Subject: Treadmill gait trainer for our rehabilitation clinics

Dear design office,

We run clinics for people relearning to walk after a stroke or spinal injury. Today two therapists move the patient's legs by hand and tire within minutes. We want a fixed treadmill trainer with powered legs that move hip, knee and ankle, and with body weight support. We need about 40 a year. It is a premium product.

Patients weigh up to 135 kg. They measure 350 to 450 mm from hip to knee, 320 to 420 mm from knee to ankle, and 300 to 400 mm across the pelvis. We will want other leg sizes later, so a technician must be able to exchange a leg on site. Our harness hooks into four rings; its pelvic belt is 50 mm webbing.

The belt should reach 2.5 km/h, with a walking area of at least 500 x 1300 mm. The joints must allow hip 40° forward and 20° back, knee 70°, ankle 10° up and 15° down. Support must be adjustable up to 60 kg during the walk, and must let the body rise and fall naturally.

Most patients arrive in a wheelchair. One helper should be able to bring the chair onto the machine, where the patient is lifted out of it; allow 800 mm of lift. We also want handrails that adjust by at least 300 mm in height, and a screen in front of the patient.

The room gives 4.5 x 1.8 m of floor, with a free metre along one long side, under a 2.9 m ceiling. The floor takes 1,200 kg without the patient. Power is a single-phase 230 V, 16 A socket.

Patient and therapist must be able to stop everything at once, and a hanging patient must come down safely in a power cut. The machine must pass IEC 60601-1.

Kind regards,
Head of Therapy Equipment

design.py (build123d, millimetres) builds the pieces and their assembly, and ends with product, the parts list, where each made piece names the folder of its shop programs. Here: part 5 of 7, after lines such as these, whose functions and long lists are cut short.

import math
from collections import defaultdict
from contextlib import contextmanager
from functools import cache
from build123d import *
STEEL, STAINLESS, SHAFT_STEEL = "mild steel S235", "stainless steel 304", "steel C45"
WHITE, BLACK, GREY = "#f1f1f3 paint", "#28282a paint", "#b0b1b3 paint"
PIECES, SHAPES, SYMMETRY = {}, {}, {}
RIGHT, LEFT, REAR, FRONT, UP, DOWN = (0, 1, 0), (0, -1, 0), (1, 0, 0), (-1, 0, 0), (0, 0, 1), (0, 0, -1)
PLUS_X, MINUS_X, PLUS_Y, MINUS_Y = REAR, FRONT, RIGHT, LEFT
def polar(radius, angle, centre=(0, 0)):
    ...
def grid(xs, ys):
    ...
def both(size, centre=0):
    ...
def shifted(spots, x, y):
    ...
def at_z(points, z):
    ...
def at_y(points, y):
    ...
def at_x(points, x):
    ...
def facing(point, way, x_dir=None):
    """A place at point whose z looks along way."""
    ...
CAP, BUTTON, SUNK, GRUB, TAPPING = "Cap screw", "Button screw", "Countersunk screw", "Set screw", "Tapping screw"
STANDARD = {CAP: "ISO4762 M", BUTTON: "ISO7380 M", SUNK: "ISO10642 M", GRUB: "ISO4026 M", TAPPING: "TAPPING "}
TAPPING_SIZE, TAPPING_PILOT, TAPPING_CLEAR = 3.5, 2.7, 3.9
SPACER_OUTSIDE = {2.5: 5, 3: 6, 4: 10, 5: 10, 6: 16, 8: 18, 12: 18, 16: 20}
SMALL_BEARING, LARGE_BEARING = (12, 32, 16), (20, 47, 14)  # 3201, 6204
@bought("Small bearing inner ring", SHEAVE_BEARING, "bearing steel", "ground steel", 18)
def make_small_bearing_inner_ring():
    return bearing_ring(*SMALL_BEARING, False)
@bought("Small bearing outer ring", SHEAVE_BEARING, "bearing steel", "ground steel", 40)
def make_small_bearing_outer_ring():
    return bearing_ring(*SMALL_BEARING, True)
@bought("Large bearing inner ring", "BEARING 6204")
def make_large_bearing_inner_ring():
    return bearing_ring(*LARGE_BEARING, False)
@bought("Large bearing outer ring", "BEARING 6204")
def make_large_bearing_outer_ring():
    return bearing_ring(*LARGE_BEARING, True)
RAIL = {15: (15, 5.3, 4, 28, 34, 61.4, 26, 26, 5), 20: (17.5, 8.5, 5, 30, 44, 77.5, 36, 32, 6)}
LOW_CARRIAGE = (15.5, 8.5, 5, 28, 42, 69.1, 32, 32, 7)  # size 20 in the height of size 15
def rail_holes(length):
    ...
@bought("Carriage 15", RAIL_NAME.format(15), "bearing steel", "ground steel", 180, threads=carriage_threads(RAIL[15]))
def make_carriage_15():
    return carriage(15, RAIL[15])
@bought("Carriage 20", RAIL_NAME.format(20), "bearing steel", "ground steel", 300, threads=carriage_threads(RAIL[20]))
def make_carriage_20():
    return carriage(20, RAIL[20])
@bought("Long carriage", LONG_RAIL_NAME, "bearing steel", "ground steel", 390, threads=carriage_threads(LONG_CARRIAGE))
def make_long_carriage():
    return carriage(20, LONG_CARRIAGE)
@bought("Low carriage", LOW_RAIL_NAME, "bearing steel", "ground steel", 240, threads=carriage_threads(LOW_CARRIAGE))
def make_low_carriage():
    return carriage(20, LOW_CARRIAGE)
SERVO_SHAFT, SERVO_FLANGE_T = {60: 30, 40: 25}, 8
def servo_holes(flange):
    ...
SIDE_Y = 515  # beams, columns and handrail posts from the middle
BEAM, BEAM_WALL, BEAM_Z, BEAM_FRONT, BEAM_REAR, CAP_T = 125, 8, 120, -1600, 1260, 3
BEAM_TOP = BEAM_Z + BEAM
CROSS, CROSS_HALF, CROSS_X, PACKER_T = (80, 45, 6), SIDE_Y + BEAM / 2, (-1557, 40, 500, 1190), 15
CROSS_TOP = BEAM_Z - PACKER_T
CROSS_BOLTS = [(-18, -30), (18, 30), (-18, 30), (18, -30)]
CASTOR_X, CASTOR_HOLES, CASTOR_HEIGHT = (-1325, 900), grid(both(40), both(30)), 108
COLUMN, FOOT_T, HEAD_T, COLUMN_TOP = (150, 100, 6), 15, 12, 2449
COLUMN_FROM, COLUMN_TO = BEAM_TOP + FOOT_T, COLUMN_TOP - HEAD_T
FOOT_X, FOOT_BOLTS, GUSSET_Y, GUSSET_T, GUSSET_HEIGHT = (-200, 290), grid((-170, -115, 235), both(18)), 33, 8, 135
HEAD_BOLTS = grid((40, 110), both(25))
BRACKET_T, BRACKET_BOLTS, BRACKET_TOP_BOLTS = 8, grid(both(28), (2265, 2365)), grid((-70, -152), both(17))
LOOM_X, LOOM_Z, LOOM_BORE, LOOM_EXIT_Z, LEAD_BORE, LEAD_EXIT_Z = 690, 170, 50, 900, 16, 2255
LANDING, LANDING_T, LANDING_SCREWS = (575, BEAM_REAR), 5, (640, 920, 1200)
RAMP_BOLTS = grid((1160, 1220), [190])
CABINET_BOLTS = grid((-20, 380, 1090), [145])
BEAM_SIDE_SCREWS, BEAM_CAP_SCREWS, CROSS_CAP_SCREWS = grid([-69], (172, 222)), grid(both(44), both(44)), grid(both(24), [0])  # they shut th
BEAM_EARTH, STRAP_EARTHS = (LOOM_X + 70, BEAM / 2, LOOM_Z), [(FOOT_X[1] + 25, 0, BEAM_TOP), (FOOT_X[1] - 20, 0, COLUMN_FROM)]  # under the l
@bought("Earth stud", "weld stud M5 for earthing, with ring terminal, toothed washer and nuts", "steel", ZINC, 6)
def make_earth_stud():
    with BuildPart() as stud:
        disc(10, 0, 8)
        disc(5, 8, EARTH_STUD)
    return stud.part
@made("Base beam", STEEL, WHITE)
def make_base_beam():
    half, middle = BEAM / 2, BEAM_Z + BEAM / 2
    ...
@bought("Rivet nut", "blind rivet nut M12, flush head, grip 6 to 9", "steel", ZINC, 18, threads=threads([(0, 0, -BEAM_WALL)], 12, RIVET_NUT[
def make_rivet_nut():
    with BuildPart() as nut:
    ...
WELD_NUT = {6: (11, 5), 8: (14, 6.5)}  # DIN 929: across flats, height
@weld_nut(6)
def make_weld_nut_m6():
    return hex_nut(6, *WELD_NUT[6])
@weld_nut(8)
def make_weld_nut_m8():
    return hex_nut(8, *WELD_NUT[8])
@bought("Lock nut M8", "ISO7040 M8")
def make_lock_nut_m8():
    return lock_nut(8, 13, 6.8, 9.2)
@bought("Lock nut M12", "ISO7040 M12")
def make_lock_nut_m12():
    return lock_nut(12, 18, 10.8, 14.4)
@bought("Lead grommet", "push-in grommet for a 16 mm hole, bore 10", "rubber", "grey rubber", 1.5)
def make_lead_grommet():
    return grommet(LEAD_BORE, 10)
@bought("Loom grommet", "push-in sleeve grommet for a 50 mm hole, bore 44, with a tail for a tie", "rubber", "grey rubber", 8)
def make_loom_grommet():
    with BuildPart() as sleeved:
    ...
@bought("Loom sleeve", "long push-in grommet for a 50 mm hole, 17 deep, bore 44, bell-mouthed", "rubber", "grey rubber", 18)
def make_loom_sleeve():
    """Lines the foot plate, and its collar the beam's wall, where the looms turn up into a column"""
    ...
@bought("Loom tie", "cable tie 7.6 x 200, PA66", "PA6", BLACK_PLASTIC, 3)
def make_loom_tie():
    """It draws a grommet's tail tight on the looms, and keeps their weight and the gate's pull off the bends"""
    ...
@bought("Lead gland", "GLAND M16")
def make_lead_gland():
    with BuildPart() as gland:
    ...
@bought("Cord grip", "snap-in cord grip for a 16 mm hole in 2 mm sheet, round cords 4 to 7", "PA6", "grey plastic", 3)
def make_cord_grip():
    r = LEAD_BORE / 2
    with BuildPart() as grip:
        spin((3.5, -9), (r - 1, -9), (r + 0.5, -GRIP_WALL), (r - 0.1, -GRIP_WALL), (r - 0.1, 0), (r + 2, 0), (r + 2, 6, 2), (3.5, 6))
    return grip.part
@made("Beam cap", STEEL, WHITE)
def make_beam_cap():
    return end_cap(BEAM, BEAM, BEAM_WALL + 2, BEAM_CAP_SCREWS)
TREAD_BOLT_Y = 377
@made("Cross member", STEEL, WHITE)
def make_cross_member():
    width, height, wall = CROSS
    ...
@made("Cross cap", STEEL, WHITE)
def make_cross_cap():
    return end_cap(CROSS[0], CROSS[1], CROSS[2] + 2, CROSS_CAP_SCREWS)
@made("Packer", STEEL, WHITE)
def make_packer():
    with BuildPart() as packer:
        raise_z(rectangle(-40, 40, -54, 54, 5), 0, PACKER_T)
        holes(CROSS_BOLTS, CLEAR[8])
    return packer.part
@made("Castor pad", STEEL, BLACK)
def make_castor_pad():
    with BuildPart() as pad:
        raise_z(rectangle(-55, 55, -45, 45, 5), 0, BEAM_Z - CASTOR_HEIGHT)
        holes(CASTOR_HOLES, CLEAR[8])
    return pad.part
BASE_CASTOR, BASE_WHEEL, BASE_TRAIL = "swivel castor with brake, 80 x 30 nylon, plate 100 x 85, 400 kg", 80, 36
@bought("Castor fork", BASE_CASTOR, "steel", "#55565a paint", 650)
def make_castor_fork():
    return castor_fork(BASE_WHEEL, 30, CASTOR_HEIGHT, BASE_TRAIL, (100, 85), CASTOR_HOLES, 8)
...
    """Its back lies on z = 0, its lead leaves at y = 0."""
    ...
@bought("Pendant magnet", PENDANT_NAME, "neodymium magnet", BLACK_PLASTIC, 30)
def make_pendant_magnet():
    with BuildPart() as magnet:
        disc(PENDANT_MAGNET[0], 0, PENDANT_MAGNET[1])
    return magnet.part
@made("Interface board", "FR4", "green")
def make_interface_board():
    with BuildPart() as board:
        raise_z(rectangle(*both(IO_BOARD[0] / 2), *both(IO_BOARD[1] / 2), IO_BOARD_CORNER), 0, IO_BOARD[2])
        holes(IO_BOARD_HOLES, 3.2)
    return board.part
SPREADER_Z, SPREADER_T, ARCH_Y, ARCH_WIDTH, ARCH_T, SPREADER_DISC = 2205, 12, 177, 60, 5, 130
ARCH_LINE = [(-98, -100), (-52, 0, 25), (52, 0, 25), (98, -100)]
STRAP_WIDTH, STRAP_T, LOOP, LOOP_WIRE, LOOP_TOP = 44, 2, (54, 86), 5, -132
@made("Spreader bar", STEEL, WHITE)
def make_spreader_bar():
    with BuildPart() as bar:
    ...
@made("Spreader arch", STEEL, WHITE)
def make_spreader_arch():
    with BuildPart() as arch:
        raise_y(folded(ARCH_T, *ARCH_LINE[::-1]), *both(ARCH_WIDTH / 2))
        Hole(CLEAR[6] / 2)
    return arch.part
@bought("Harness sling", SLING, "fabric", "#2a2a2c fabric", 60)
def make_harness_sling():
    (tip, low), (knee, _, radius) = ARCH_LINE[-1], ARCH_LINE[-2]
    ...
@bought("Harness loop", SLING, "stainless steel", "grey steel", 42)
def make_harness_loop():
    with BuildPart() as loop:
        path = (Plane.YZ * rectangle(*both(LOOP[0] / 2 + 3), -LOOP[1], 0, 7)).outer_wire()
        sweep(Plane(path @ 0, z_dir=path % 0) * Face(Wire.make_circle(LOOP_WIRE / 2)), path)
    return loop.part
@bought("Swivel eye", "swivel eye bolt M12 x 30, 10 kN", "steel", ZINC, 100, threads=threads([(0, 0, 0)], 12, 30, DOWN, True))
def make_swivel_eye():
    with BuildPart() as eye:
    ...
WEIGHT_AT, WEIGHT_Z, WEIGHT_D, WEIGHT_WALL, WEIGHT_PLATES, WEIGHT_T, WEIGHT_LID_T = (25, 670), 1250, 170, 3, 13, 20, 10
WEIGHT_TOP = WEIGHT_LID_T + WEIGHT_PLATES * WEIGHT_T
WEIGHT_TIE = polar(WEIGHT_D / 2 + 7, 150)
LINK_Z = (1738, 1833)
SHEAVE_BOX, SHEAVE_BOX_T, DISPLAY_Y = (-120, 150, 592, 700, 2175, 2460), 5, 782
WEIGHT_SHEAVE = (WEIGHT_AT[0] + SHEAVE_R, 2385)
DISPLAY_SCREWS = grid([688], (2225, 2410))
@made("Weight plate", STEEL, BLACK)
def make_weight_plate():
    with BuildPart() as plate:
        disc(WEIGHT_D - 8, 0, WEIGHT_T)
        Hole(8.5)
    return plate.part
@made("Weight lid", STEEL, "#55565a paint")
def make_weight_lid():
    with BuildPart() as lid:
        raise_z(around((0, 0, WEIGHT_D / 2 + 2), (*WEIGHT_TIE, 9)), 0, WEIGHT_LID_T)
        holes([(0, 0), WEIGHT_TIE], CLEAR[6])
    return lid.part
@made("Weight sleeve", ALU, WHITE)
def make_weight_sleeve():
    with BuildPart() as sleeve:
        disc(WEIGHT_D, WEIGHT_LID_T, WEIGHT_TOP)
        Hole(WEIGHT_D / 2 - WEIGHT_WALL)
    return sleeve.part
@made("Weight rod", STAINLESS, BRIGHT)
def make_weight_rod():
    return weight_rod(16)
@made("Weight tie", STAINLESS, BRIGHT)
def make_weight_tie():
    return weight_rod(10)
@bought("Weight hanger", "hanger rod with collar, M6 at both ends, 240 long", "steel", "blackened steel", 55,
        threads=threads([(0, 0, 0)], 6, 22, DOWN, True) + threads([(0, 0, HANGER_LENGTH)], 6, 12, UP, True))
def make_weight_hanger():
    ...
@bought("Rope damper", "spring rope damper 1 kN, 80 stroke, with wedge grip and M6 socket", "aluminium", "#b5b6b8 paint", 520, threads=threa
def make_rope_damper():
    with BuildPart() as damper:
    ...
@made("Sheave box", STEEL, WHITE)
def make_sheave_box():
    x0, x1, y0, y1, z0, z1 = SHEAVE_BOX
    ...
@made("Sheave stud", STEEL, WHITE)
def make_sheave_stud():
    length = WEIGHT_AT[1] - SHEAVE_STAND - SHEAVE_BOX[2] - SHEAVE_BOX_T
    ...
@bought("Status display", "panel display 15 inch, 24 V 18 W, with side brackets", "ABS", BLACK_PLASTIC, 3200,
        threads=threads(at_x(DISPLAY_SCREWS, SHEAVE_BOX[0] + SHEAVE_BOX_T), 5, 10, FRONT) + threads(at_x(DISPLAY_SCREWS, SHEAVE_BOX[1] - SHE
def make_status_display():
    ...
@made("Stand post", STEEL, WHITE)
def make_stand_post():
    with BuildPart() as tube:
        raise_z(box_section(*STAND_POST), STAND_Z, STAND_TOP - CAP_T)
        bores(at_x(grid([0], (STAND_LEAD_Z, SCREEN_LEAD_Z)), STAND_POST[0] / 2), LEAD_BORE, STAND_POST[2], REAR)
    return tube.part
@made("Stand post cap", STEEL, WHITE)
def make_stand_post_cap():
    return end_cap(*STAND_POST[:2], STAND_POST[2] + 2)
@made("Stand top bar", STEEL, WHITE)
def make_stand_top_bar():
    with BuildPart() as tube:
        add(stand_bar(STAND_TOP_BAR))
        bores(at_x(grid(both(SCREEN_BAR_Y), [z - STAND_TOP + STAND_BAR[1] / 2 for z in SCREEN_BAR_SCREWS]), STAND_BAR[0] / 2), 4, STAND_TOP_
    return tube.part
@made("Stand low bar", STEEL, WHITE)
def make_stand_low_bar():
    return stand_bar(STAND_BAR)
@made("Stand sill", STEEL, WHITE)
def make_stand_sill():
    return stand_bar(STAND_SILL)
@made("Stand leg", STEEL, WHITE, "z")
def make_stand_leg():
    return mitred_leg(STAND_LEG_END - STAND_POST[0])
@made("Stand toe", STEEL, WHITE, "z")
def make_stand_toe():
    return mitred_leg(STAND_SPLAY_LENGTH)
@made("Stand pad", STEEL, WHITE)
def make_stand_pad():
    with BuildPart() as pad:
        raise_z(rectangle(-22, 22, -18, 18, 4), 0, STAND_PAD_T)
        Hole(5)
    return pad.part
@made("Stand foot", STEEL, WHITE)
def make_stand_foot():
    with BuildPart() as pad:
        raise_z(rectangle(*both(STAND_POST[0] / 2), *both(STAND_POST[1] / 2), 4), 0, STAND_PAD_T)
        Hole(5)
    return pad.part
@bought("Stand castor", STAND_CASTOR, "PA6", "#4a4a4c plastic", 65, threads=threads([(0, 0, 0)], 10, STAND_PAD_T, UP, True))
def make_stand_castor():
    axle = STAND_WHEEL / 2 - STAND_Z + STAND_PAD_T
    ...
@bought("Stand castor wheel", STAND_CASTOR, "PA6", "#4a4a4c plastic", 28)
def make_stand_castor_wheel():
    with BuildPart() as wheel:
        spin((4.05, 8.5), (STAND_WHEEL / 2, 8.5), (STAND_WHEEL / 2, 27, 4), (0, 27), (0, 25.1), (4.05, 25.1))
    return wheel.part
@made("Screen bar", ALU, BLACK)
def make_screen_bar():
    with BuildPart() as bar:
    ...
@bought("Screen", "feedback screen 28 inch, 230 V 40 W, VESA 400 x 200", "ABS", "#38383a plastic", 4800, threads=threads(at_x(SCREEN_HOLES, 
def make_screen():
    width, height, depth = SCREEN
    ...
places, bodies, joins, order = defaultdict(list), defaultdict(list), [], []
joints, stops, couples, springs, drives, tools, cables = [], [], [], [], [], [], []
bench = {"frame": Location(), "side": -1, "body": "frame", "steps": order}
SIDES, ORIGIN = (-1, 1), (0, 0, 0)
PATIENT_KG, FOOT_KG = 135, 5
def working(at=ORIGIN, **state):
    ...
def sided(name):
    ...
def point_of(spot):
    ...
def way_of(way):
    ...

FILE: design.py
def placed(name, spot):
    with working(spot):
        origin, x, z = (Vector(v) for v in (point_of(ORIGIN), way_of(PLUS_X), way_of(UP)))
    symmetry = SYMMETRY.get(name) if bench["side"] > 0 else None
    if symmetry == "z":
        box = SHAPES[name]().bounding_box()
        origin, z = origin + z * round(box.min.Z + box.max.Z, 3), -z
    return Location(Plane(origin, x_dir=-x if symmetry == "x" else x, z_dir=z))


def also(name, *spots, body=None, join=None, to=()):
    """Adds copies to the step under way; each is joined to the copy or copies given."""
    copies = []
    for spot in spots or [ORIGIN]:
        places[name].append(placed(name, spot))
        copies.append(f"{name}-{len(places[name])}")
    bench["steps"][-1]["put"] += copies
    bodies[body or bench["body"]] += copies
    joins.extend([copy, other, join] for copy in copies for other in ([to] if isinstance(to, str) else to))
    return copies[0] if len(copies) == 1 else copies


def step(way=UP, travel=60, path=None, in_place=None):
    how = {"in_place": in_place} if in_place else {"path": [way_of(move) for move in path]} if path else {"from": way_of(way), "travel": travel}
    bench["steps"].append({"put": [], **how})


def put(name, *spots, way=UP, travel=60, path=None, in_place=None, **more):
    step(way, travel, path, in_place)
    return also(name, *spots, **more)


def weld(name, to, *spots, **more):
    return put(name, *spots, join="weld", to=to, **more)


def press(name, to, *spots, **more):
    return put(name, *spots, join="press", to=to, **more)


def glue(name, to, *spots, **more):
    return put(name, *spots, join="glue", to=to, **more)


GROUPS = defaultdict(int)


@contextmanager
def aside(name, way=UP, travel=60, path=None):
    """What is fitted inside is built on the bench, then goes in as one."""
    GROUPS[name] += 1
    group = {"group": f"{name} {GROUPS[name]}", "steps": []}
    with working(steps=group["steps"]):
        yield
    bench["steps"].append(group)
    step(way, travel, path)
    bench["steps"][-1]["put"].append("@" + group["group"])


def screws(kind, d, length, points, way, deep=0, **more):
    """Screws whose heads bear at points, driven from way; deep: how far the head lies inside a tube."""
    name = f"{kind} {'' if kind == TAPPING else 'M'}{d}x{length}"
    PIECES[name] = {"bought": f"{STANDARD[kind]}{d}x{length}"}
    return put(name, *[facing(point, way) for point in points], way=way, travel=length + deep + 5, **more)


def spacers(d, length, points, way, comes=None, **more):
    name = f"Spacer {d}x{length}"
    PIECES[name] = {"bought": f"round spacer {SPACER_OUTSIDE[d]} x {length} for M{d}", "material": "aluminium 6061", "finish": "aluminium"}
    return put(name, *[facing(point, way) for point in points], way=comes or way, travel=30, **more)


def weld_spacers(d, length, to, points, way):
    name = f"Weld spacer {d}x{length}"
    PIECES[name] = {"bought": f"round steel spacer {SPACER_OUTSIDE[d]} x {length} for M{d}, unplated", "material": STEEL, "finish": WHITE}
    weld(name, to, *[facing(point, way) for point in points], way=way, travel=30)


def joint(name, kind, on, at, axis, span=None, moves=None, **more):
    joints.append({"name": name, "type": kind, "on": on, "moves": moves or name, "at": point_of(at), "axis": way_of(axis), **({"range": list(span)} if span else {}), **more})


def hinge(name, on, at, axis, span=None, **more):
    """Mirrored hinges keep their sense: a turn is the mirror image of the left one."""
    joint(name, "hinge", on, at, [-bench["side"] * c for c in axis], span, **more)


def slide(name, on, at, axis, span, ends=(), **more):
    joint(name, "slide", on, at, axis, span, **more)
    stops.extend({"joint": name, "at": end, "between": list(pair)} for end, pair in zip(span, ends))


def geared(follows, drive, ratio, *between):
    couples.append({"follows": follows, "drive": drive, "ratio": ratio, "between": list(between), "unit": True})


def belted(follows, drive, belt, *between):
    couples.append({"follows": follows, "drive": drive, "between": list(between), "belt": belt})


def spring(copy, start_body, start, end_body, end):
    springs.append({"copy": copy, "from": [start_body, point_of(start)], "to": [end_body, point_of(end)]})


def fit_sheave(name, at, way, keeper=None, screw=35, kind="Sheave"):
    """A sheave on a screw that stands in the face at the point given; keeper: the angle of its rope keeper."""
    under = 0 if keeper is None else KEEPER_T
    with working(facing(at, way)):
        if under:
            put("Rope keeper", Rot(0, 0, keeper))
        spacers(12, SHEAVE_SPACER - under, [(0, 0, under)], UP)
        with aside("sheave"):
            wheel = put(kind, (0, 0, SHEAVE_STAND - SHEAVE_WIDTH / 2), body=name)
            press("Small bearing outer ring", wheel, (0, 0, SHEAVE_SPACER), body=name)
            also("Small bearing inner ring", (0, 0, SHEAVE_SPACER))
        screws(CAP, 12, screw, [(0, 0, SHEAVE_SPACER + SMALL_BEARING[2])], UP)
        hinge(name, bench["body"], (0, 0, SHEAVE_STAND), UP)


def fit_rail(name, size, length, at, stations, body, end=PLUS_X, kind=None, sizes=None):
    """A profile rail with its screws, then its carriages, which run on from one end."""
    height, sink, screw = (sizes or RAIL[size])[:3]
    with working(at):
        put(name)
        screws(CAP, screw, 16 if sizes is LOW_CARRIAGE else 20, [(x, 0, height - sink) for x in rail_holes(length)], UP)
        return put(kind or f"Carriage {size}", *[(x, 0, 0) for x in stations], way=end, travel=length + 40, body=body)


def fit_castor(fork, wheel, at, height, diameter, trail, bolts, bolt, length):
    with working(at):
        put(fork, way=DOWN)
        also(wheel, facing((-trail, 0, diameter / 2 - height), LEFT))
        screws(BUTTON, bolt, length, at_z(bolts, -3), DOWN)


def fit_grommet(to, at, way):
    press("Lead grommet", to, facing(at, way), way=way, travel=10)


def fit_loom_grommet(to, at, way):
    sleeve = press("Loom grommet", to, facing(at, way), way=way, travel=10)
    put("Loom tie", facing(at, way) * Pos(0, 0, 3), in_place="tied", join="tie", to=sleeve)


def lock_nuts(d, points, way):
    put(f"Lock nut M{d}", *[facing(point, way) for point in points], way=way, travel=20)


def weld_nuts(d, to, points, way):
    weld(f"Weld nut M{d}", to, *[facing(point, way) for point in points], way=way, travel=10)


def fit_earth(to, at, way):
    weld("Earth stud", to, facing(at, way), way=way, travel=15)


def fit_unit(name, size, at, screw=8):
    with working(at):
        unit = put(name, travel=20)
        screws(BUTTON, 4, screw, at_z(unit_ears(size[0]), UNIT_EAR), UP, size[2])
    return unit


def fit_handwheel(name, at, body):
    with working(at, body=body):
        put(name)
        screws(GRUB, 5, 8, [(14, 0, 6)], PLUS_X)


# ------------------------------------------------------------------------------------------------------
def fit_roller(x, name, driven):
    with working(facing((x, 0, ROLLER_Z), LEFT, FRONT), body=name), aside("roller", UP, 400):
        phase = Rot(0, 0, TREAD_BELT.driven_phase)
        tube = put("Roller tube")
        for way in (UP, DOWN):
            with working(phase * facing((0, 0, way[2] * ROLLER_HALF), way)):
                hub = weld("Roller hub", tube)
                press("Large bearing outer ring", hub, (0, 0, HUB_LIP - LARGE_BEARING[2]))
                also("Large bearing inner ring", (0, 0, HUB_LIP - LARGE_BEARING[2]), body="frame")
        pulley = None
        if driven:
            with working(phase * Pos(0, 0, ROLLER_HALF + HUB_LIP)):
                pulley = put("Roller pulley")
                screws(CAP, 6, 25, at_z(HUB_HOLES, 10), UP)
        put("Roller axle", travel=2 * AXLE_HALF + 20, body="frame")
        for way in (UP, DOWN):
            put("Axle sleeve", facing((0, 0, way[2] * (ROLLER_HALF + HUB_LIP)), way), way=way, travel=100, body="frame")
        hinge(name, "frame", ORIGIN, DOWN)
    return tube, pulley


def fit_tread_rail(name):
    with aside("tread rail", LEFT, 200):
        rail = put(name)
        weld_nuts(6, rail, [(x, -y, TREAD_TOP - TREAD_T) for x, y in DECK_SCREWS], DOWN)
        if bench["side"] < 0:
            weld("Belt baffle", rail, facing((BAFFLE_X, 0, 0), REAR), way=RIGHT)
        for x, way in zip(ROLLER_X, (FRONT, REAR)):
            weld("Take-up block", rail, facing((x + way[0] * TAKE_UP, -AXLE_BOLT_Y, ROLLER_Z), way, LEFT), way=LEFT)
    for x, way in zip(ROLLER_X, (FRONT, REAR)):
        screws(CAP, 8, 60, [(x + way[0] * (TAKE_UP + TAKE_UP_BLOCK), -AXLE_BOLT_Y, ROLLER_Z)], way)


def fit_belt_motor():
    """Comes in after the deck: its shaft, and then its pulley, enter the toothed belt that hangs on the front roller."""
    flange, phase = facing((TREAD_MOTOR[0], TREAD_FLANGE_Y, ROLLER_Z), LEFT, FRONT), Rot(0, 0, TREAD_BELT.driver_phase)
    with aside("belt motor", path=[(0, 48, 0), (0, 0, 250)]):
        put("Motor bracket", (TREAD_MOTOR[0], TREAD_FLANGE_Y, 0))
        with working(flange):
            motor = put("Belt motor", way=DOWN, travel=70)
            shaft = also("Belt motor shaft", phase, body="belt motor")
            screws(CAP, 6, 16, at_z(TREAD_MOTOR_HOLES, MOTOR_BRACKET_T), UP)
    screws(CAP, 8, 20, at_z(shifted(BRACKET_FOOT_HOLES, TREAD_MOTOR[0], TREAD_FLANGE_Y), TREAD_Z + MOTOR_BRACKET_T), UP)
    with working(flange * phase, body="belt motor"):
        driver = put("Belt motor pulley")
        screws(GRUB, 5, 8, [(-18, 0, 51)], MINUS_X)
        hinge("belt motor", "frame", ORIGIN, DOWN)
    drives.append({"joint": "treadmill", "by": [motor, shaft], "rated": 50, "peak": 145, "speed": 1000})
    return driver


def fit_treadmill():
    with aside("motor tray"):
        tray = put("Motor tray")
        weld("Inlet panel", tray, facing((INLET_X, 0, 0), REAR))
        weld("Seat bar", tray, (0, 0, CROSS_TOP), way=DOWN)
        weld_nuts(8, tray, at_z(shifted(BRACKET_FOOT_HOLES, TREAD_MOTOR[0], TREAD_FLANGE_Y), CROSS_TOP), DOWN)
        fit_earth(tray, TRAY_EARTH, UP)
        for side in SIDES:
            with working(facing((0, -SKID_Y, 0), LEFT), side=side):
                weld("Skid", [tray, "Seat bar-1"], way=MINUS_Y)
                put("Skid wheel", (*SKID_WHEEL, GUSSET_T + 12))
                screws(CAP, 8, 30, [(*SKID_WHEEL, GUSSET_T + 24)], UP)
        put("Mains inlet", facing((INLET_X, *INLET_AT), REAR), way=FRONT, join="snap", to="Inlet panel-1")
        put("Screen outlet", facing((INLET_X, *OUTLET_AT), REAR), way=FRONT, join="snap", to="Inlet panel-1")
        put("Transformer", (*TRANSFORMER_AT, TREAD_Z))
        screws(CAP, 8, 120, [(*TRANSFORMER_AT, TREAD_Z + TRANSFORMER_HEIGHT)], UP)
        lock_nuts(8, [(*TRANSFORMER_AT, CROSS_TOP)], DOWN)
        fit_unit("Line filter", FILTER, (*FILTER_AT, TREAD_Z))
    screws(CAP, 6, 16, at_z(grid([CROSS_X[0] + 10], both(TREAD_BOLT_Y)), TREAD_Z), UP)
    for side in SIDES:
        with working(side=side):
            put("Tread pad", *[facing((x, -TREAD_BOLT_Y, TREAD_Z), DOWN) for x in TREAD_BOLTS_X])
    with aside("walking deck", UP, 300):
        front, driven = fit_roller(ROLLER_X[0], "treadmill", True)
        rear, _ = fit_roller(ROLLER_X[1], "rear roller", False)
        with working(side=1):
            fit_tread_rail("Right tread rail")
        for name, z in (("Deck", 0), ("Deck felt", DECK_T), ("Deck slider", DECK_T + FELT_T)):
            put(name, (0, 0, TREAD_TOP + z))
        walking = put("Walking belt", in_place="wound")
        toothed = put("Roller belt", facing((ROLLER_X[0], TREAD_BELT_Y, ROLLER_Z), LEFT, FRONT), in_place="wound")  # both belts go on while the left side is open
        fit_tread_rail("Left tread rail")
    screws(CAP, 6, 16, at_z(grid(TREAD_BOLTS_X, both(TREAD_BOLT_Y)), TREAD_Z + TREAD_T), UP)
    screws(CAP, 8, 20, at_z(TRAY_RAIL_BOLTS, TREAD_Z + TREAD_T), UP)
    lock_nuts(8, at_z(TRAY_RAIL_BOLTS, CROSS_TOP), DOWN)
    put("Left foot rail")
    also("Right foot rail")
    screws(SUNK, 6, 55, [(x, side * y, FOOT_RAIL_TOP) for x, y in DECK_SCREWS for side in SIDES], UP)
    belted("belt motor", "treadmill", toothed, fit_belt_motor(), driven)
    belted("rear roller", "treadmill", walking, rear, front)
    fit_unit("Belt drive", BELT_DRIVE, (*BELT_DRIVE_AT, TREAD_Z))
    with aside("hood", UP, 320):
        skin = put("Hood skin")
        for side in SIDES:
            with working(side=side):
                glue("Right hood cheek" if side > 0 else "Hood cheek", skin, facing((0, -HOOD_HALF, 0), LEFT), way=LEFT)
    for side in SIDES:
        with working(side=side):
            screws(BUTTON, 4, 30, at_y(HOOD_SCREWS, -HOOD_HALF - CHEEK_T), LEFT)
    with aside("seat", UP, 320):
        pan = put("Seat pan")
        for x, y in SEAT_POSTS:
            weld("Seat post", weld("Seat arm", pan, (0, y, SEAT_PAN_TOP - 5), way=DOWN), (x, y, 0), way=DOWN)
        put("Seat cushion", (0, 0, SEAT_PAN_TOP))
        screws(BUTTON, 6, 16, at_z(SEAT_SCREWS, SEAT_PAN_TOP - 5), DOWN)
    screws(CAP, 12, 35, at_z(SEAT_POSTS, CROSS_TOP - SEAT_BAR[1]), DOWN)


def fit_base():
    crosses = put("Cross member", *[(x, 0, CROSS_TOP) for x in CROSS_X])
    for side in SIDES:
        with working(side=side):
            for x, cross in zip(CROSS_X, crosses):
                weld("Cross cap", cross, facing((x, CAP_T - CROSS_HALF, CROSS_TOP - CROSS[1] / 2), LEFT), way=LEFT)
            screws(BUTTON, 6, 16, at_y(shifted(CROSS_CAP_SCREWS, CROSS_X[0], CROSS_TOP - CROSS[1] / 2), -CROSS_HALF), LEFT)
    fit_treadmill()
    for side in SIDES:
        with working((0, -SIDE_Y, 0), side=side):
            put("Packer", *[(x, 0, CROSS_TOP) for x in CROSS_X])
            with aside("beam", UP, 300):
                beam = put("Base beam")
                put("Rivet nut", *at_z(FOOT_BOLTS, BEAM_TOP), travel=30, join="crimp", to=beam)
                for x, way in ((BEAM_FRONT + CAP_T, FRONT), (BEAM_REAR - CAP_T, REAR)):
                    weld("Beam cap", beam, facing((x, 0, BEAM_Z + BEAM / 2), way), way=way)
                fit_earth(beam, BEAM_EARTH, RIGHT)
                fit_earth(beam, STRAP_EARTHS[0], UP)
                for x, way in ((BEAM_FRONT, FRONT), (BEAM_REAR, REAR)):
                    screws(BUTTON, 6, 16, at_x(shifted(BEAM_CAP_SCREWS, 0, BEAM_Z + BEAM / 2), x), way)
                screws(BUTTON, 6, 16, at_y(BEAM_SIDE_SCREWS, -BEAM / 2), LEFT)
                fit_loom_grommet(beam, (LOOM_X, BEAM / 2, LOOM_Z), RIGHT)
                for x in CASTOR_X:
                    put("Castor pad", (x, 0, CASTOR_HEIGHT), way=DOWN)
                    fit_castor("Castor fork", "Castor wheel", (x, 0, CASTOR_HEIGHT), CASTOR_HEIGHT, BASE_WHEEL, BASE_TRAIL, CASTOR_HOLES, 8, 40)
            screws(CAP, 8, 30, at_z([spot for x in CROSS_X for spot in shifted(CROSS_BOLTS, x, 0)], CROSS_TOP - CROSS[2]), DOWN, CROSS[1])
    with aside("ramp", REAR, 200):
        with working(Pos(RAMP_START[0], 0, RAMP_START[1]) * Rot(0, RAMP_SLOPE, 0)):
            deck = put("Ramp deck")
            weld("Joist", deck, *[(x, 0, -RAMP_T) for x in RAMP_JOISTS], way=DOWN)
        for side in SIDES:
            with working(side=side):
                weld("Ramp cheek", deck, facing((0, -RAMP_HALF, 0), LEFT), way=LEFT)
    for side in SIDES:
        with working(side=side):
            screws(CAP, 8, 20, at_y(RAMP_BOLTS, -RAMP_HALF), RIGHT)
    with aside("landing"):
        landing = put("Landing", (0, 0, BEAM_TOP))
        weld("Joist", landing, *[(x, 0, BEAM_TOP) for x in LANDING_JOISTS], way=DOWN)
    for y in both(AXLE_BOLT_Y):
        put("Tracking cover", (0, y, LANDING_TOP), travel=20)
        screws(SUNK, 4, 16, at_z(shifted(KEY_COVER_SCREWS, 0, y), LANDING_TOP + KEY_COVER[2]), UP)
    for side in SIDES:
        with working((0, -SIDE_Y, 0), side=side):
            spacers(8, KERB_Z - LANDING_TOP, [(x, 0, LANDING_TOP) for x in LANDING_SCREWS], UP)
            with aside("kerb"):
                kerb = put("Kerb", (0, 0, KERB_Z))
                for x, way in zip(KERB_X, (FRONT, REAR)):
                    weld("Kerb cap", kerb, facing((x, 0, KERB_Z + KERB[1] / 2), way), way=way)
            screws(CAP, 8, 60, [(x, 0, KERB_Z + KERB[2]) for x in LANDING_SCREWS], UP)


def fit_column():
    right = bench["side"] > 0
    with aside("column"):
        with working((0, -SIDE_Y, 0)):
            foot = put("Foot plate", (0, 0, BEAM_TOP))
            tube = weld("Right column" if right else "Left column", foot)
            weld("Head plate", tube, (0, 0, COLUMN_TO))
            post = weld("Post tube", foot, (POST_X, 0, 0), way=FRONT)
            sleeve = weld("Post sleeve", post, (POST_X - SLEEVE_PLAY, 0, 0), travel=220)
            weld_nuts(8, sleeve, [(POST_X - SLEEVE_PLAY - POST_SLEEVE[0] / 2, 0, RAIL_LEVER_Z)], FRONT)
            weld_nuts(8, sleeve, [(POST_X, bench["side"] * POST_SLEEVE[1] / 2, GUIDE_SCREW_Z)], (0, bench["side"], 0))
            weld("Front gusset", [foot, tube], *[facing((0, y, COLUMN_FROM), RIGHT, FRONT) for y in (GUSSET_Y, -GUSSET_Y - GUSSET_T)], way=FRONT)
            weld("Rear gusset", [foot, tube], *[facing((COLUMN[0], y, COLUMN_FROM), LEFT) for y in (-GUSSET_Y, GUSSET_Y + GUSSET_T)], way=REAR)
            fit_earth(foot, STRAP_EARTHS[1], UP)
        with working((0, 0, CARRIER_Z), side=-1):
            if right:
                weld("Lower hinge lug", tube, (0, 0, -LUG_GAP - LUG_T), way=REAR)
                weld("Upper hinge lug", tube, (0, 0, GATE_HEIGHT + LUG_GAP + LUG_PLAY), way=REAR)
            else:
                weld("Latch keeper", tube, (0, 0, -LUG_GAP - LUG_T), way=REAR)
                weld("Gate pad", tube, facing((COLUMN[0], GATE_PAD_Y, GATE_HEIGHT / 2), REAR), way=REAR)
                weld("Cell pad", tube, (0, -SIDE_Y - COLUMN[1] / 2, -CARRIER_Z), way=LEFT)
        press("Loom sleeve", foot, facing((COLUMN[0] / 2, -SIDE_Y, BEAM_TOP), DOWN), way=DOWN, travel=25)
        put("Lead gland", facing((POST_X, -SIDE_Y, BEAM_TOP), DOWN), way=DOWN, travel=20)
    screws(CAP, 12, 35, at_z(shifted(FOOT_BOLTS, 0, -SIDE_Y), COLUMN_FROM), UP)
    if right:
        fit_loom_grommet(tube, (COLUMN[0], -SIDE_Y, LOOM_EXIT_Z), REAR)
        fit_grommet(tube, (COLUMN[0] / 2, -SIDE_Y - COLUMN[1] / 2, LEAD_EXIT_Z), LEFT)


def fit_handrail():
    name, side = sided("handrail"), bench["side"]
    with working((POST_X, -SIDE_Y, 0)):
        with working(body=name), aside("handrail", UP, POST_TOP - RAIL_POST_Z[0] + 10):
            post = put("Rail post")
            cap = weld("Post cap", post, (0, 0, RAIL_POST_Z[1]))
            with working((HANDRAIL_X - POST_X, 0, HANDRAIL_Z)):
                root = POST_X - RAIL_POST[0] / 2 - HANDRAIL_X
                with working((root, 0, root * math.tan(math.radians(HANDRAIL_SLOPE)) + RAIL_SOCKET_RISE)):
                    socket = weld("Rail socket", post, Rot(0, 90 - HANDRAIL_SLOPE, 0) * Pos(0, 0, -RAIL_SOCKET_LENGTH) * Rot(0, 0, 180), way=FRONT)
                    for y, way in ((-RAIL_POST[1] / 2, LEFT), (RAIL_POST[1] / 2 + RAIL_CHEEK_T, RIGHT)):
                        weld("Rail cheek", [post, socket], facing((0, y, 0), LEFT), way=way)
                slope = polar(1, 180 + HANDRAIL_SLOPE)
                rail = weld("Right handrail" if side > 0 else "Left handrail", socket, way=(slope[0], 0, slope[1]), travel=RAIL_SOCKET_LENGTH + 20)
                lift = (0, *polar(1, HANDRAIL_LIFT))
                press("Rail plug", rail, facing(handrail_corners(-1)[-1], lift), way=lift)
                with working(Rot(0, -HANDRAIL_SLOPE, 0) * Pos(-STOP_BOX_AT, 0, HANDRAIL_D / 2)):
                    fit_earth(weld("Stop shelf", rail), SHELF_EARTH, DOWN)
                    put("Stop box", (0, 0, 4))
                    also("Stop button", (0, 0, 4))
                    screws(BUTTON, 4, 10, at_z(STOP_BOX_HOLES, 10), UP)
            put("Cord grip", (0, 0, RAIL_POST_Z[1] + POST_CAP_T), travel=15, join="snap", to=cap)
        guide = screws(CAP, 8, 20, [(0, side * (POST_SLEEVE[1] / 2 + WELD_NUT[8][1]), GUIDE_SCREW_Z)], (0, side, 0))
        lever = put("Rail lever", facing((-RAIL_POST[0] / 2 - RAIL_LEVER_SCREW, 0, RAIL_LEVER_Z), FRONT, UP), way=FRONT)
        slide(name, "frame", (0, 0, POST_TOP), UP, (0, RAIL_RAISE_BY), [(post, guide)] * 2, holds_by=[lever, post])


def fit_head():
    with working((0, 0, COLUMN_TOP)):
        with aside("head frame"):
            beam = put("Top beam")
            arms = weld("Head arm", beam, *[(0, y, 0) for y in both(SIDE_Y)], way=FRONT)
            weld("Skin rib", beam, *[facing((0, y + SKIN_RIB_T / 2, 0), LEFT) for y in SKIN_RIBS], way=DOWN)
            bar = weld("Front bar", arms, (FRONT_BAR_X, 0, 0), way=FRONT)
            for side in SIDES:
                with working(facing((0, -HEAD_HALF, 0), LEFT), side=side):
                    weld("Top beam cap", beam)
                    weld("Front bar cap", bar)
            weld("Corner shelf", [bar, "Front bar cap-1"], (FRONT_BAR_X, -HEAD_HALF, CORNER_SHELF_TOP - BOSS_T), way=LEFT)
            weld("Drop boss", bar, facing((FRONT_BAR_X, -SHEAVE_R, ROPE_Z - SHEAVE_R), FRONT), way=FRONT)
            fit_sheave("drop sheave", (FRONT_BAR_X - BOSS_T, -SHEAVE_R, ROPE_Z - SHEAVE_R), FRONT, -45)
            fit_sheave("corner sheave", (*CORNER_SHEAVE, CORNER_SHELF_TOP), UP, 45)
        screws(CAP, 12, 35, at_z([spot for y in both(SIDE_Y) for spot in shifted(HEAD_BOLTS, 0, y)], TOP_BEAM[2]), UP, TOP_BEAM[1])
        for side in SIDES:
            with working(facing((0, -HEAD_HALF - HEAD_CAP_T, 0), LEFT), side=side):
                put("Canopy end", travel=100)
                screws(BUTTON, 6, 20, at_z(CANOPY_END_SCREWS, CANOPY_END_T), UP)
        put("Canopy front", way=FRONT, travel=420)
        put("Canopy rear", way=REAR, travel=240)
        screws(BUTTON, 4, 10, at_z(grid(FRONT_SKIN_SCREWS, SKIN_SCREW_Y), -SKIN_T) + at_z(grid(REAR_SKIN_SCREWS, SKIN_SCREW_Y) + grid(SKIN_RIB_SCREWS, SKIN_RIBS), CANOPY_DROP), DOWN)
        screws(BUTTON, 4, 10, at_x(grid(SKIN_SCREW_Y, [60]), CANOPY_REAR), REAR)
        put("Canopy hatch", (0, 0, -2 * SKIN_T), way=DOWN)
        screws(TAPPING, TAPPING_SIZE, 13, at_z(CANOPY_HATCH_SCREWS, -2 * SKIN_T), DOWN)
        put("Rope guide", (0, 0, -2 * SKIN_T - ROPE_GUIDE[2]), way=DOWN)
        screws(TAPPING, TAPPING_SIZE, 13, at_z(ROPE_GUIDE_SCREWS, -2 * SKIN_T - ROPE_GUIDE[2]), DOWN)
        for side in SIDES:
            with working(side=side):
                with aside("head bracket", DOWN, 200):
                    bracket = put("Head bracket", (0, -SIDE_Y, 0))
                    web = weld("Bracket web" if side > 0 else "Outrigger web", bracket, facing((-BRACKET_T, GUSSET_T / 2 - SIDE_Y, -SKIN_T - BRACKET_T), LEFT, FRONT), way=FRONT, travel=180)
                    if side < 0:
                        outrigger = weld("Outrigger", [bracket, web], (OUTRIGGER_AT[0], 0, OUTRIGGER_AT[1]), way=LEFT, travel=110)
                        weld("Sheave arm", outrigger, facing((0, SHEAVE_ARM_Y, 0), LEFT), way=LEFT)
                        fit_sheave("side sheave", (SIDE_SHEAVE[0], SHEAVE_ARM_Y, SIDE_SHEAVE[1]), RIGHT, -45)
                        with working(facing((OUTRIGGER_AT[0] - OUTRIGGER[0] / 2, END_SWITCH_Y, OUTRIGGER_AT[1]), FRONT)):
                            put("End switch")
                            screws(CAP, 4, 35, at_z(grid(both(20), [0]), 26), UP)
                screws(CAP, 6, 16, at_x(shifted(BRACKET_BOLTS, -SIDE_Y, -COLUMN_TOP), -BRACKET_T), FRONT)
                screws(CAP, 8, 20, at_z(shifted(BRACKET_TOP_BOLTS, 0, -SIDE_Y), -SKIN_T - BRACKET_T), DOWN, -BRACKET_DROP)
        put("Canopy lid", (0, 0, CANOPY_TOP - SKIN_T))
        screws(BUTTON, 4, 10, at_z(grid(LID_SCREWS, SKIN_SCREW_Y), CANOPY_TOP), UP)
        for side in SIDES:
            with working(side=side):
                screws(BUTTON, 4, 10, at_y(LID_LIP_SCREWS, -CANOPY_HALF - SKIN_T), LEFT)
    fit_grommet("Left column-1", (0, -SIDE_Y, SWITCH_LEAD_Z), FRONT)


# ------------------------------------------------------------------------------------------------------
def fit_unloader():
    screw_at = (BALL_SCREW_X, UNLOADER_Y)
    rods = grid(UNLOADER_RODS, [UNLOADER_Y])
    middle = sum(SLED_RAIL) / 2
    fit_rail("Sled rail", 20, SLED_RAIL_LENGTH, facing((BALL_SCREW_X, BACK_Y, middle), LEFT, UP), [z - middle for z in SLED_CARRIAGES], "sled")
    with aside("unloader", LEFT):
        foot = put("Unloader foot", (0, 0, UNLOADER_BOTTOM - BAR_T))
        press("Screw bush", foot, (*screw_at, UNLOADER_BOTTOM))
        put("Unloader rod", *at_z(rods, 0))
        screws(CAP, 10, 35, at_z(rods, UNLOADER_BOTTOM - BAR_T), DOWN)
        with working(body="sled"), aside("sled", UP, 500):
            sled = put("Sled", (0, 0, UNLOADER_BOTTOM))
            fit_sheave("sled sheave", (SLED_SHEAVE[0], SLED_Y, SLED_SHEAVE[1]), RIGHT, 0)
            put("Sled back", facing((0, SLED_BACK_Y + BAR_T, 0), LEFT), way=RIGHT)
            screws(CAP, 8, 30, at_y(SLED_TAIL_SCREWS, SLED_BACK_Y + BAR_T), RIGHT)
        with aside("sled stop", UP, 80):
            stop = press("Sled buffer", put("Sled stop", (*SLED_STOP, UNLOADER_BOTTOM)), (*SLED_STOP, UNLOADER_BOTTOM + SLED_T + SLED_TRAVEL), way=DOWN, travel=SLED_STOP_LENGTH + 20)
        for coil, (x, y) in zip(put("Support spring", *at_z(rods, UNLOADER_BOTTOM + SLED_T), travel=450, body="sled"), rods):
            spring(coil, "sled", (x, y, UNLOADER_BOTTOM + SLED_T), "unloading", (x, y, SETTER_Z))
        with working(body="unloading"):
            with aside("setter", UP, 100):
                setter = put("Setter", (0, 0, SETTER_Z))
                press("Rod bush", setter, *at_z(rods, SETTER_Z))
                buffers = put("Setter buffer", *at_z(SETTER_BUFFERS, SETTER_Z + SETTER_T))
            nut = put("Ball nut", (*screw_at, SETTER_Z + SETTER_T), travel=520)
            screw = also("Ball screw", (*screw_at, 0), body="ball screw")
            screws(CAP, 5, 20, at_z(shifted(BALL_NUT_HOLES, *screw_at), SETTER_Z + SETTER_T + 10), UP)
        put("Thrust washer", (*screw_at, UNLOADER_TOP), travel=80)
        also("Thrust race", (*screw_at, UNLOADER_TOP), body="ball screw")
        with aside("unloader head", UP, 80):
            head = put("Unloader head", (0, 0, UNLOADER_TOP))
            press("Screw bush", head, (*screw_at, UNLOADER_TOP + BAR_T))
        screws(CAP, 10, 35, at_z(rods, UNLOADER_TOP + BAR_T), UP)
        with working((*screw_at, 0)):
            put("Coupling", (0, 0, COUPLING_Z), body="ball screw")
            spacers(4, SETTER_POST, at_z(MOTOR_POSTS[60], UNLOADER_TOP + BAR_T), UP)
            with aside("motor"):
                put("Motor plate", (0, 0, SETTER_MOTOR_Z - MOTOR_PLATE_T))
                motor = put("Brake servo", facing((0, 0, SETTER_MOTOR_Z), DOWN))
                rotor = also("Brake servo rotor", facing((0, 0, SETTER_MOTOR_Z), DOWN), body="ball screw")
                screws(CAP, 5, 16, at_z(servo_holes(60), SETTER_MOTOR_Z + SERVO_FLANGE_T), UP, BRAKE_SERVO_LENGTH)
            screws(CAP, 4, 80, at_z(MOTOR_POSTS[60], SETTER_MOTOR_Z), UP)
            screws(GRUB, 5, 8, [(-shaft / 2 - 8, 0, COUPLING_Z + z) for shaft, (_, _, z) in zip((12 - 2 * COUPLING_FLAT, 14), COUPLING_SCREWS)], MINUS_X, body="ball screw")
            hinge("ball screw", "frame", (0, 0, UNLOADER_TOP), UP)
            slide("unloading", "frame", (0, 0, SETTER_Z), DOWN, (0, SET_TRAVEL), [(buffers[0], head), (nut, screw)])
            slide("sled", "frame", (0, 0, UNLOADER_BOTTOM), UP, (0, SLED_TRAVEL), [(sled, foot), (sled, stop)], holds_by="load")
    screws(CAP, 6, 25, at_y(UNLOADER_SCREWS, CABINET_Y), RIGHT)
    screws(CAP, 5, 20, at_y(SLED_CARRIAGE_HOLES, SLED_BACK_Y), LEFT, body="sled")
    geared("ball screw", "unloading", 360 / 4, screw, nut)
    drives.append({"joint": "unloading", "by": [motor, rotor], "rated": 1750, "peak": 6000, "speed": 200, "brake": True})

def fit_winch():
    with aside("winch", path=[(0, 0, 40), (0, -300, 0)]):
        motor = put("Winch motor", (DRUM_X, WINCH_Y, FLOOR_TOP))
        with working(facing((DRUM_X, WINCH_Y, DRUM_Z), RIGHT), body="winch"):
            shaft = also("Winch shaft")
            with working(facing((WORM_END - DRUM_X, DRUM_Z - WORM_AT[1], WORM_AT[0] - WINCH_Y), MINUS_X)):
                worm = also("Winch worm", body="winch worm")
                hinge("winch worm", "frame", ORIGIN, UP)
            drum = put("Drum", (0, 0, 12), travel=100)
            screws(GRUB, 8, DRUM_SET_SCREW, [(-WINCH_SHAFT / 2 - DRUM_SET_SCREW, 0, DRUM_LENGTH - 2)], MINUS_X)
            hinge("winch", "frame", ORIGIN, UP, [round(math.degrees(rope / ((DRUM + ROPE) / 2))) for rope in (-HOIST_UP, HOIST_DOWN)])
    screws(CAP, 8, 20, at_z(WINCH_FEET, FLOOR_Z), DOWN)
    geared("winch worm", "winch", WINCH_RATIO, worm, shaft)
    # The sled's travel, twice over, adds to the rope that is paid out
    couples.append({"follows": "hoist", "drive": "winch", "ratio": math.radians((DRUM + ROPE) / 2), "drum": drum})
    drives.append({"joint": "winch", "by": [motor, shaft], "rated": 130, "peak": 300, "speed": 120, "brake": True})


def fit_door(name, door, frame, hinges, lock):
    for spot in hinges:
        with working(spot):
            knuckle = weld("Hinge knuckle", frame, travel=20)
            leaf = also("Hinge leaf", body=name, join="weld", to=door)
    with working(hinges[-1]):
        hinge(name, "frame", (0, *DOOR_PIVOT), PLUS_X, (0, DOOR_SWING), after={name + " lock": 90}, holds_by=[knuckle, leaf])
    stops.extend([{"joint": name, "at": 0, "between": [door, frame]}, {"joint": name, "at": DOOR_SWING, "between": [door, knuckle]}])
    with working(lock, body=name):
        barrel = put("Lock barrel")
        put("Lock ring", way=DOWN, travel=20)
        cam = put("Lock cam", way=DOWN, travel=20, body=name + " lock")
        hinge(name + " lock", name, ORIGIN, UP, holds_by=[cam, barrel])


def fit_cabinet():
    with aside("cabinet chassis", LEFT, 100):
        floor = put("Cabinet floor")
        back = weld("Cabinet back", floor, facing((0, CABINET_Y, 0), LEFT))
        weld("Shell tab", back, (*SHELL_TAB, TALL_TOP - SHELL_T - SHELL_TAB_T), way=LEFT)
        for (spot, edge), to, way in zip(FRONT_TABS, (back, floor), (LEFT, UP)):
            weld("Shell tab", to, facing((CABINET_FRONT + SHELL_T, *spot), REAR, edge), way=way)
        fit_earth(back, BACK_EARTH, LEFT)
        weld_spacers(6, CELL_PAD[1], back, at_y(CABINET_STAYS, CABINET_Y), RIGHT)
        for at in SMALL_CASTORS:
            fit_castor("Small castor fork", "Small castor wheel", Pos(*at, FLOOR_Z) * Rot(0, 0, 180), FLOOR_Z, SMALL_WHEEL, SMALL_TRAIL, SMALL_CASTOR_HOLES, 6, 16)
        fit_unloader()
        fit_winch()
    screws(CAP, 8, 20, at_y(CABINET_BOLTS, BACK_Y), LEFT)
    screws(CAP, 6, 25, at_y(CABINET_STAYS, BACK_Y), LEFT)
    put("Load cell", way=LEFT)
    screws(CAP, 10, 35, at_y(CELL_SCREWS, BACK_Y - CELL_FLANGE[2]), LEFT)
    fit_sheave("cell sheave", (CELL_SHEAVE[0], ROPE_Y + SHEAVE_STAND, CELL_SHEAVE[1]), LEFT, 0)
    fit_loom_grommet(back, (LOOM_X, BACK_Y, LOOM_Z), LEFT)
    fit_unit("Computer", COMPUTER, (*COMPUTER_AT, FLOOR_TOP))
    fit_unit("Logic supply", SUPPLY, (*SUPPLY_AT, FLOOR_TOP))
    for name, size, (x, z) in PANEL_UNITS:
        fit_unit(name, size, facing((x, BACK_Y, z), LEFT, UP))
    with working(facing((IO_BOARD_AT[0], BACK_Y, IO_BOARD_AT[1]), LEFT)):
        spacers(3, IO_BOARD_STAND, at_z(IO_BOARD_HOLES, 0), UP)
        put("Interface board", (0, 0, IO_BOARD_STAND), path=[(0, 0, 20), (0, 5, 0), (0, 0, 230)])
        screws(CAP, 3, 16, at_z(IO_BOARD_HOLES, IO_BOARD_STAND + IO_BOARD[2]), UP)
    with aside("cabinet shell", LEFT, 300):
        front = put("Cabinet front", facing((CABINET_FRONT, 0, 0), REAR))
        tall = weld("Tall side", front, way=REAR)
        low = weld("Low side", front, way=LEFT)
        tall_rear = weld("Tall rear", [tall, low], facing((TALL_REAR - SHELL_T, 0, 0), REAR), way=REAR)
        weld_spacers(6, BLACK_COVER[0] - SHELL_T - TALL_REAR, tall_rear, at_x(BLACK_COVER_SCREWS, TALL_REAR), REAR)
        weld_nuts(6, tall_rear, at_x(BLACK_COVER_SCREWS, TALL_REAR - SHELL_T), FRONT)
        rear = weld("Low rear", low, way=RIGHT, travel=260)
        weld("Low gable", [low, rear], facing((LOW_ROOF_END - SHELL_T, 0, 0), REAR), way=REAR)
        bumper = weld("Bumper tube", front, (CABINET_FRONT - BUMPER[0] / 2, 0, BUMPER_Z), way=FRONT)
        weld("Bumper cap", bumper, facing((CABINET_FRONT - BUMPER[0] / 2, BUMPER_Y[0], BUMPER_Z), LEFT), way=LEFT)
        fit_earth(rear, SHELL_EARTH, FRONT)
        fit_earth(tall, TALL_EARTH, RIGHT)
        glue("Window pane", tall, facing((0, TALL_Y + SHELL_T + 3, 0), LEFT), way=RIGHT)
        with working(body="low door"):
            door = put("Low door", facing((0, LOW_Y, 0), LEFT), way=LEFT)
            fit_earth(door, DOOR_EARTH, RIGHT)
        fit_door("low door", door, low, [facing((x, LOW_Y, LOW_DOOR[2]), LEFT) for x in LOW_HINGES], facing((LOW_LOCK[0], LOW_Y - SHELL_T, LOW_LOCK[1]), LEFT, UP))
        with working(body="tall door"):
            door = put("Tall door", facing((CABINET_FRONT - SHELL_T, 0, 0), REAR), way=FRONT)
            fit_earth(door, TALL_DOOR_EARTH, REAR)
            glue("Hatch pane", door, facing((CABINET_FRONT, 0, 0), REAR), way=REAR, travel=20)
        fit_door("tall door", door, front, [facing((CABINET_FRONT, TALL_DOOR[0], z), FRONT, UP) for z in TALL_HINGES], facing((CABINET_FRONT - SHELL_T, *TALL_LOCK), FRONT))
        put("Service cover", way=REAR)
        screws(CAP, 6, 60, at_x(BLACK_COVER_SCREWS, BLACK_COVER[0]), REAR)
    screws(BUTTON, 5, 12, at_y(SHELL_SCREWS, LOW_Y), LEFT)
    screws(BUTTON, 5, 12, [(*SHELL_TAB, TALL_TOP)], UP)
    screws(BUTTON, 5, 12, [(CABINET_FRONT, *spot) for spot, _ in FRONT_TABS], FRONT)
    put("Cabinet stay", way=FRONT)
    screws(BUTTON, 5, 12, at_y(grid([STAY_SCREW_X], STAY_SCREWS_Z), STAY_FACE - STAY_T), LEFT)
    screws(TAPPING, TAPPING_SIZE, 13, at_x(grid([STAY_SCREW_Y], STAY_SCREWS_Z), CABINET_FRONT - STAY_T), FRONT)
    fit_grommet(front, (CABINET_FRONT, *WORM_AT), FRONT)
    clips = put("Crank clip", *[facing(spot, REAR) for spot in at_x(CRANK_CLIPS, LOW_REAR)], way=REAR, travel=20)
    screws(TAPPING, TAPPING_SIZE, 13, at_x(CRANK_CLIPS, LOW_REAR + 0.8), REAR)
    put("Lowering crank", facing((LOW_REAR + CLIP_STAND, CRANK_CLIPS[1][0], CRANK_CLIPS[1][1] + 7), UP, LEFT), travel=CRANK_SHANK[1] + 10, join="clamp", to=clips)
    fit_grommet("Left column-1", (COLUMN[0], -SIDE_Y, PENDANT_LEAD_Z), REAR)
    with working(facing((COLUMN[0], -SIDE_Y, PENDANT_Z), REAR)):
        pendant = put("Pendant")
        magnet = also("Pendant magnet", (0, PENDANT[1] / 2, 0), join="magnet", to="Left column-1")
        joins.append([magnet, pendant, "glue"])


def fit_spreader():
    with working((DROP_X, 0, SPREADER_Z), body="spreader"), aside("spreader", FRONT, 300):
        bar = put("Spreader bar", (0, 0, -ARCH_T - SPREADER_T))
        weld("Spreader arch", bar, *[(0, y, 0) for y in both(ARCH_Y)])
        eye = put("Swivel eye", (0, 0, -ARCH_T))
        lock_nuts(12, [(0, 0, -ARCH_T - SPREADER_T)], DOWN)
        for y, way in zip(both(ARCH_Y), (LEFT, RIGHT)):
            put("Harness sling", (0, y, 0), way=way)
            also("Harness loop", *[(x, y, LOOP_TOP) for x in both(ARCH_LINE[-1][0] + 1.5)])
        screws(BUTTON, 6, 16, at_z(grid([0], both(ARCH_Y)), STRAP_T), UP)
        tools.append({"on": eye, "at": point_of(ORIGIN), "payload_kg": PATIENT_KG})
    joint("hoist", "cord", "frame", (DROP_X, 0, COLUMN_TOP + ROPE_Z - SHEAVE_R), DOWN, (-HOIST_UP, HOIST_DOWN), moves="spreader")


def fit_counterweight():
    x0, x1, y0 = SHEAVE_BOX[:3]
    face = SIDE_Y + COLUMN[1] / 2
    with aside("sheave box", RIGHT):
        box = put("Sheave box")
        weld_spacers(6, round(y0 - face), box, at_y(SHEAVE_BOX_BOLTS, y0), LEFT)
        weld("Sheave stud", box, facing((WEIGHT_SHEAVE[0], y0 + SHEAVE_BOX_T, WEIGHT_SHEAVE[1]), RIGHT), way=RIGHT, travel=120)
        fit_grommet(box, (COLUMN[0] / 2, y0 + SHEAVE_BOX_T, LEAD_EXIT_Z), RIGHT)
        press("Conduit stop", box, facing((x1, WEIGHT_AT[1], WEIGHT_SHEAVE[1] + SHEAVE_R), REAR), way=REAR, travel=10)
        fit_sheave("weight sheave", (WEIGHT_SHEAVE[0], WEIGHT_AT[1] - SHEAVE_STAND, WEIGHT_SHEAVE[1]), RIGHT, 45)
    screws(CAP, 6, 40, at_y(SHEAVE_BOX_BOLTS, y0 + SHEAVE_BOX_T), RIGHT)
    put("Status display", way=RIGHT)
    for x, way in ((x0, FRONT), (x1, REAR)):
        screws(BUTTON, 5, 12, at_x(DISPLAY_SCREWS, x), way)
    with working((*WEIGHT_AT, WEIGHT_Z), body="counterweight"):
        with aside("counterweight", RIGHT, 200):
            put("Weight lid")
            put("Weight rod")
            also("Weight tie", (*WEIGHT_TIE, 0))
            screws(CAP, 6, 25, [ORIGIN, (*WEIGHT_TIE, 0)], DOWN)
            for k in range(WEIGHT_PLATES):
                put("Weight plate", (0, 0, WEIGHT_LID_T + k * WEIGHT_T), travel=WEIGHT_TOP)
            put("Weight sleeve", travel=WEIGHT_TOP)
            put("Weight lid", (0, 0, WEIGHT_TOP))
            put("Weight hanger", (0, 0, WEIGHT_TOP + WEIGHT_LID_T))
            screws(BUTTON, 6, 25, [(*WEIGHT_TIE, WEIGHT_TOP + WEIGHT_LID_T)], UP)
            put("Rope damper", (0, 0, LINK_Z[0] - WEIGHT_Z))
    joint("counterweight", "cord", "frame", (*WEIGHT_AT, WEIGHT_SHEAVE[1]), DOWN, (-LOWER_BY, RAISE_BY))
    couples.append({"follows": "counterweight", "drive": "height", "ratio": 1, "cable": True})


# ------------------------------------------------------------------------------------------------------
def fit_gate():
    with working(body="gate"), aside("gate", REAR, 320):
        post = put("Hinge post", (*HINGE, 0))
        tubes = weld("Gate tube", post, *[(HINGE[0], 0, z) for z in GATE_TUBE_Z], way=LEFT)
        fit_earth(tubes[0], GATE_EARTH, REAR)
        for z, way in ((0, DOWN), (GATE_HEIGHT, UP)):
            press("Hinge bush", post, facing((*HINGE, z), way), way=way)
        put("Gate plate", facing((GATE_PLATE_X, 0, 0), REAR), way=FRONT)
        screws(CAP, 6, 25, at_x(grid(GATE_PLATE_BOLTS, GATE_TUBE_Z), GATE_PLATE_X), FRONT)
        wings = []
        for side in SIDES:
            with working(side=side):
                wings.append(put("Gate wing", facing((GATE_X, 0, 0), REAR), way=FRONT))
                screws(CAP, 6, 25, at_x(grid(GATE_WING_BOLTS, GATE_TUBE_Z), GATE_X), FRONT)
    for z, way in ((-LUG_GAP - LUG_T, DOWN), (GATE_HEIGHT + LUG_GAP + LUG_PLAY + LUG_T, UP)):
        put("Hinge pin", facing((*HINGE, z), way), way=way)
        screws(CAP, 5, 16, at_z(shifted(PIN_FLANGE_HOLES, *HINGE), z + 6 * way[2]), way)
    with working((*LATCH, 0), body="latch"):
        ceiling = GATE_HEIGHT - GATE_TUBE[1]
        seat = ceiling - LATCH_SPRING["fitted_length"]
        collars = (seat - 12, GATE_HEIGHT)
        with aside("latch spring", REAR):
            put("Latch collar", (0, 0, collars[0]))
            lower = spacers(LATCH_ROD, ceiling - seat - LATCH_LIFT, [(0, 0, seat)], UP)
            spring(put("Latch spring", (0, 0, seat)), "latch", (0, 0, seat), "gate", (0, 0, ceiling))
        bolt = put("Latch bolt", travel=GATE_HEIGHT + 30)
        upper = put("Latch collar", (0, 0, collars[1]), travel=110)
        screws(GRUB, 5, 8, [(LATCH_ROD / 2 + 8, 0, z + 6) for z in collars], REAR)
        put("Latch handle", (0, 0, LATCH_TO))
        slide("latch", "gate", ORIGIN, UP, (0, LATCH_LIFT), [(upper, tubes[1]), (lower, tubes[1])], holds_by="hand")
    face = -LUG_GAP - LUG_T - LATCH_SENSOR_STAND
    put("Latch sensor", (0, 0, face), way=DOWN, travel=20)
    screws(CAP, 4, 35, at_z(LATCH_SENSOR_SCREWS, face - LATCH_SENSOR[2]), DOWN)
    fit_grommet("Left column-1", (COLUMN[0], LATCH[1], LATCH_LEAD_Z - CARRIER_Z), REAR)
    buffer = put("Gate buffer", (*GATE_STOP, -LUG_GAP))
    with working((*CATCH, GATE_HEIGHT + LUG_GAP + LUG_PLAY + LUG_T + 8)):
        body = put("Catch body")
        catch = also("Catch pin", body="catch")
        slide("catch", "frame", ORIGIN, UP, (0, CATCH_LIFT), [(catch, body)], holds_by=[catch, body])
    hinge("gate", "frame", (*HINGE, 0), UP, (0, GATE_SWING), after={"depth": -DEPTH_BACK, "latch": LATCH_LIFT, "catch": CATCH_LIFT}, holds_by=[bolt, "Latch keeper-1"])
    stops.extend([{"joint": "gate", "at": 0, "between": [wings[0], "Gate pad-1"]}, {"joint": "gate", "at": GATE_SWING, "between": [tubes[0], buffer]}])


def fit_depth():
    for side in SIDES:
        with working(side=side, body="mast"):
            with aside("depth slide", REAR, 260):
                put("Depth arm", facing((0, -DEPTH_ARM_Y, 0), LEFT))
                fit_rail("Depth rail", 20, DEPTH_RAIL_LENGTH, facing((DEPTH_RAIL_X, -DEPTH_ARM_Y - PLATE_T, DEPTH_Z), LEFT), [x - DEPTH_RAIL_X for x in DEPTH_CARRIAGES], "gate")
                wall = put("Depth wall", facing((0, -DEPTH_WALL_Y, 0), LEFT), way=LEFT, body="gate")
                screws(CAP, 5, 16, at_y(DEPTH_CARRIAGE_HOLES, -DEPTH_WALL_Y - PLATE_T), LEFT, body="gate")
            screws(CAP, 6, 30, at_x(grid([-DEPTH_WALL_Y - PLATE_T / 2], WALL_SCREWS), GATE_PLATE_X), FRONT, body="gate")
    with working(facing((DEPTH_WALL_X[0], 0, DEPTH_Z), REAR), body="gate"):
        nut = put("Depth nut", travel=DEPTH_BACK + 30)
        screw = also("Depth screw", (0, 0, -DEPTH_WALL_X[0]), body="depth screw")
        knob = also("Depth release", facing((0, 0, RELEASE_X), PLUS_Y), body="depth release")
        screws(CAP, 5, 20, at_z(DEPTH_NUT_HOLES, 8), UP)
        slide("depth release", "gate", (0, RELEASE_BOSS, RELEASE_X), PLUS_Y, (0, RELEASE_LIFT), [(knob, nut)], holds_by=[knob, nut])
        with working((0, 0, DEPTH_NUT[1] + DEPTH_FORWARD + 2), body="depth screw"):
            put("Depth marker", travel=DEPTH_BACK, join="clamp", to=screw)
            screws(CAP, 6, 16, [MARKER_SCREW], PLUS_Y, 10)
    with working(body="mast"):
        with aside("depth end", REAR):
            end = put("Depth end plate", facing((DEPTH_END, 0, 0), REAR))
            press("Screw bush", end, facing((DEPTH_END, 0, DEPTH_Z), FRONT), way=FRONT)
        screws(CAP, 6, 25, at_x(grid(both(DEPTH_ARM_Y + PLATE_T / 2), END_SCREWS), DEPTH_END + PLATE_T), REAR)
    with working(facing((CRANK_X, 0, DEPTH_Z), REAR, DOWN), body="depth screw"):
        put("Crank")
        lock_nuts(12, [(0, 0, CRANK_HUB)], UP)
        screws(GRUB, 5, 8, [(-14, 0, 10)], MINUS_X)
        hinge("depth screw", "mast", ORIGIN, UP)
    slide("depth", "gate", (DEPTH_WALL_X[0], 0, DEPTH_Z), FRONT, (-DEPTH_BACK, DEPTH_FORWARD), [(screw, nut), (end, wall)], moves="mast", holds_by=[nut, screw])
    geared("depth screw", "depth", -360 / 4, screw, nut)
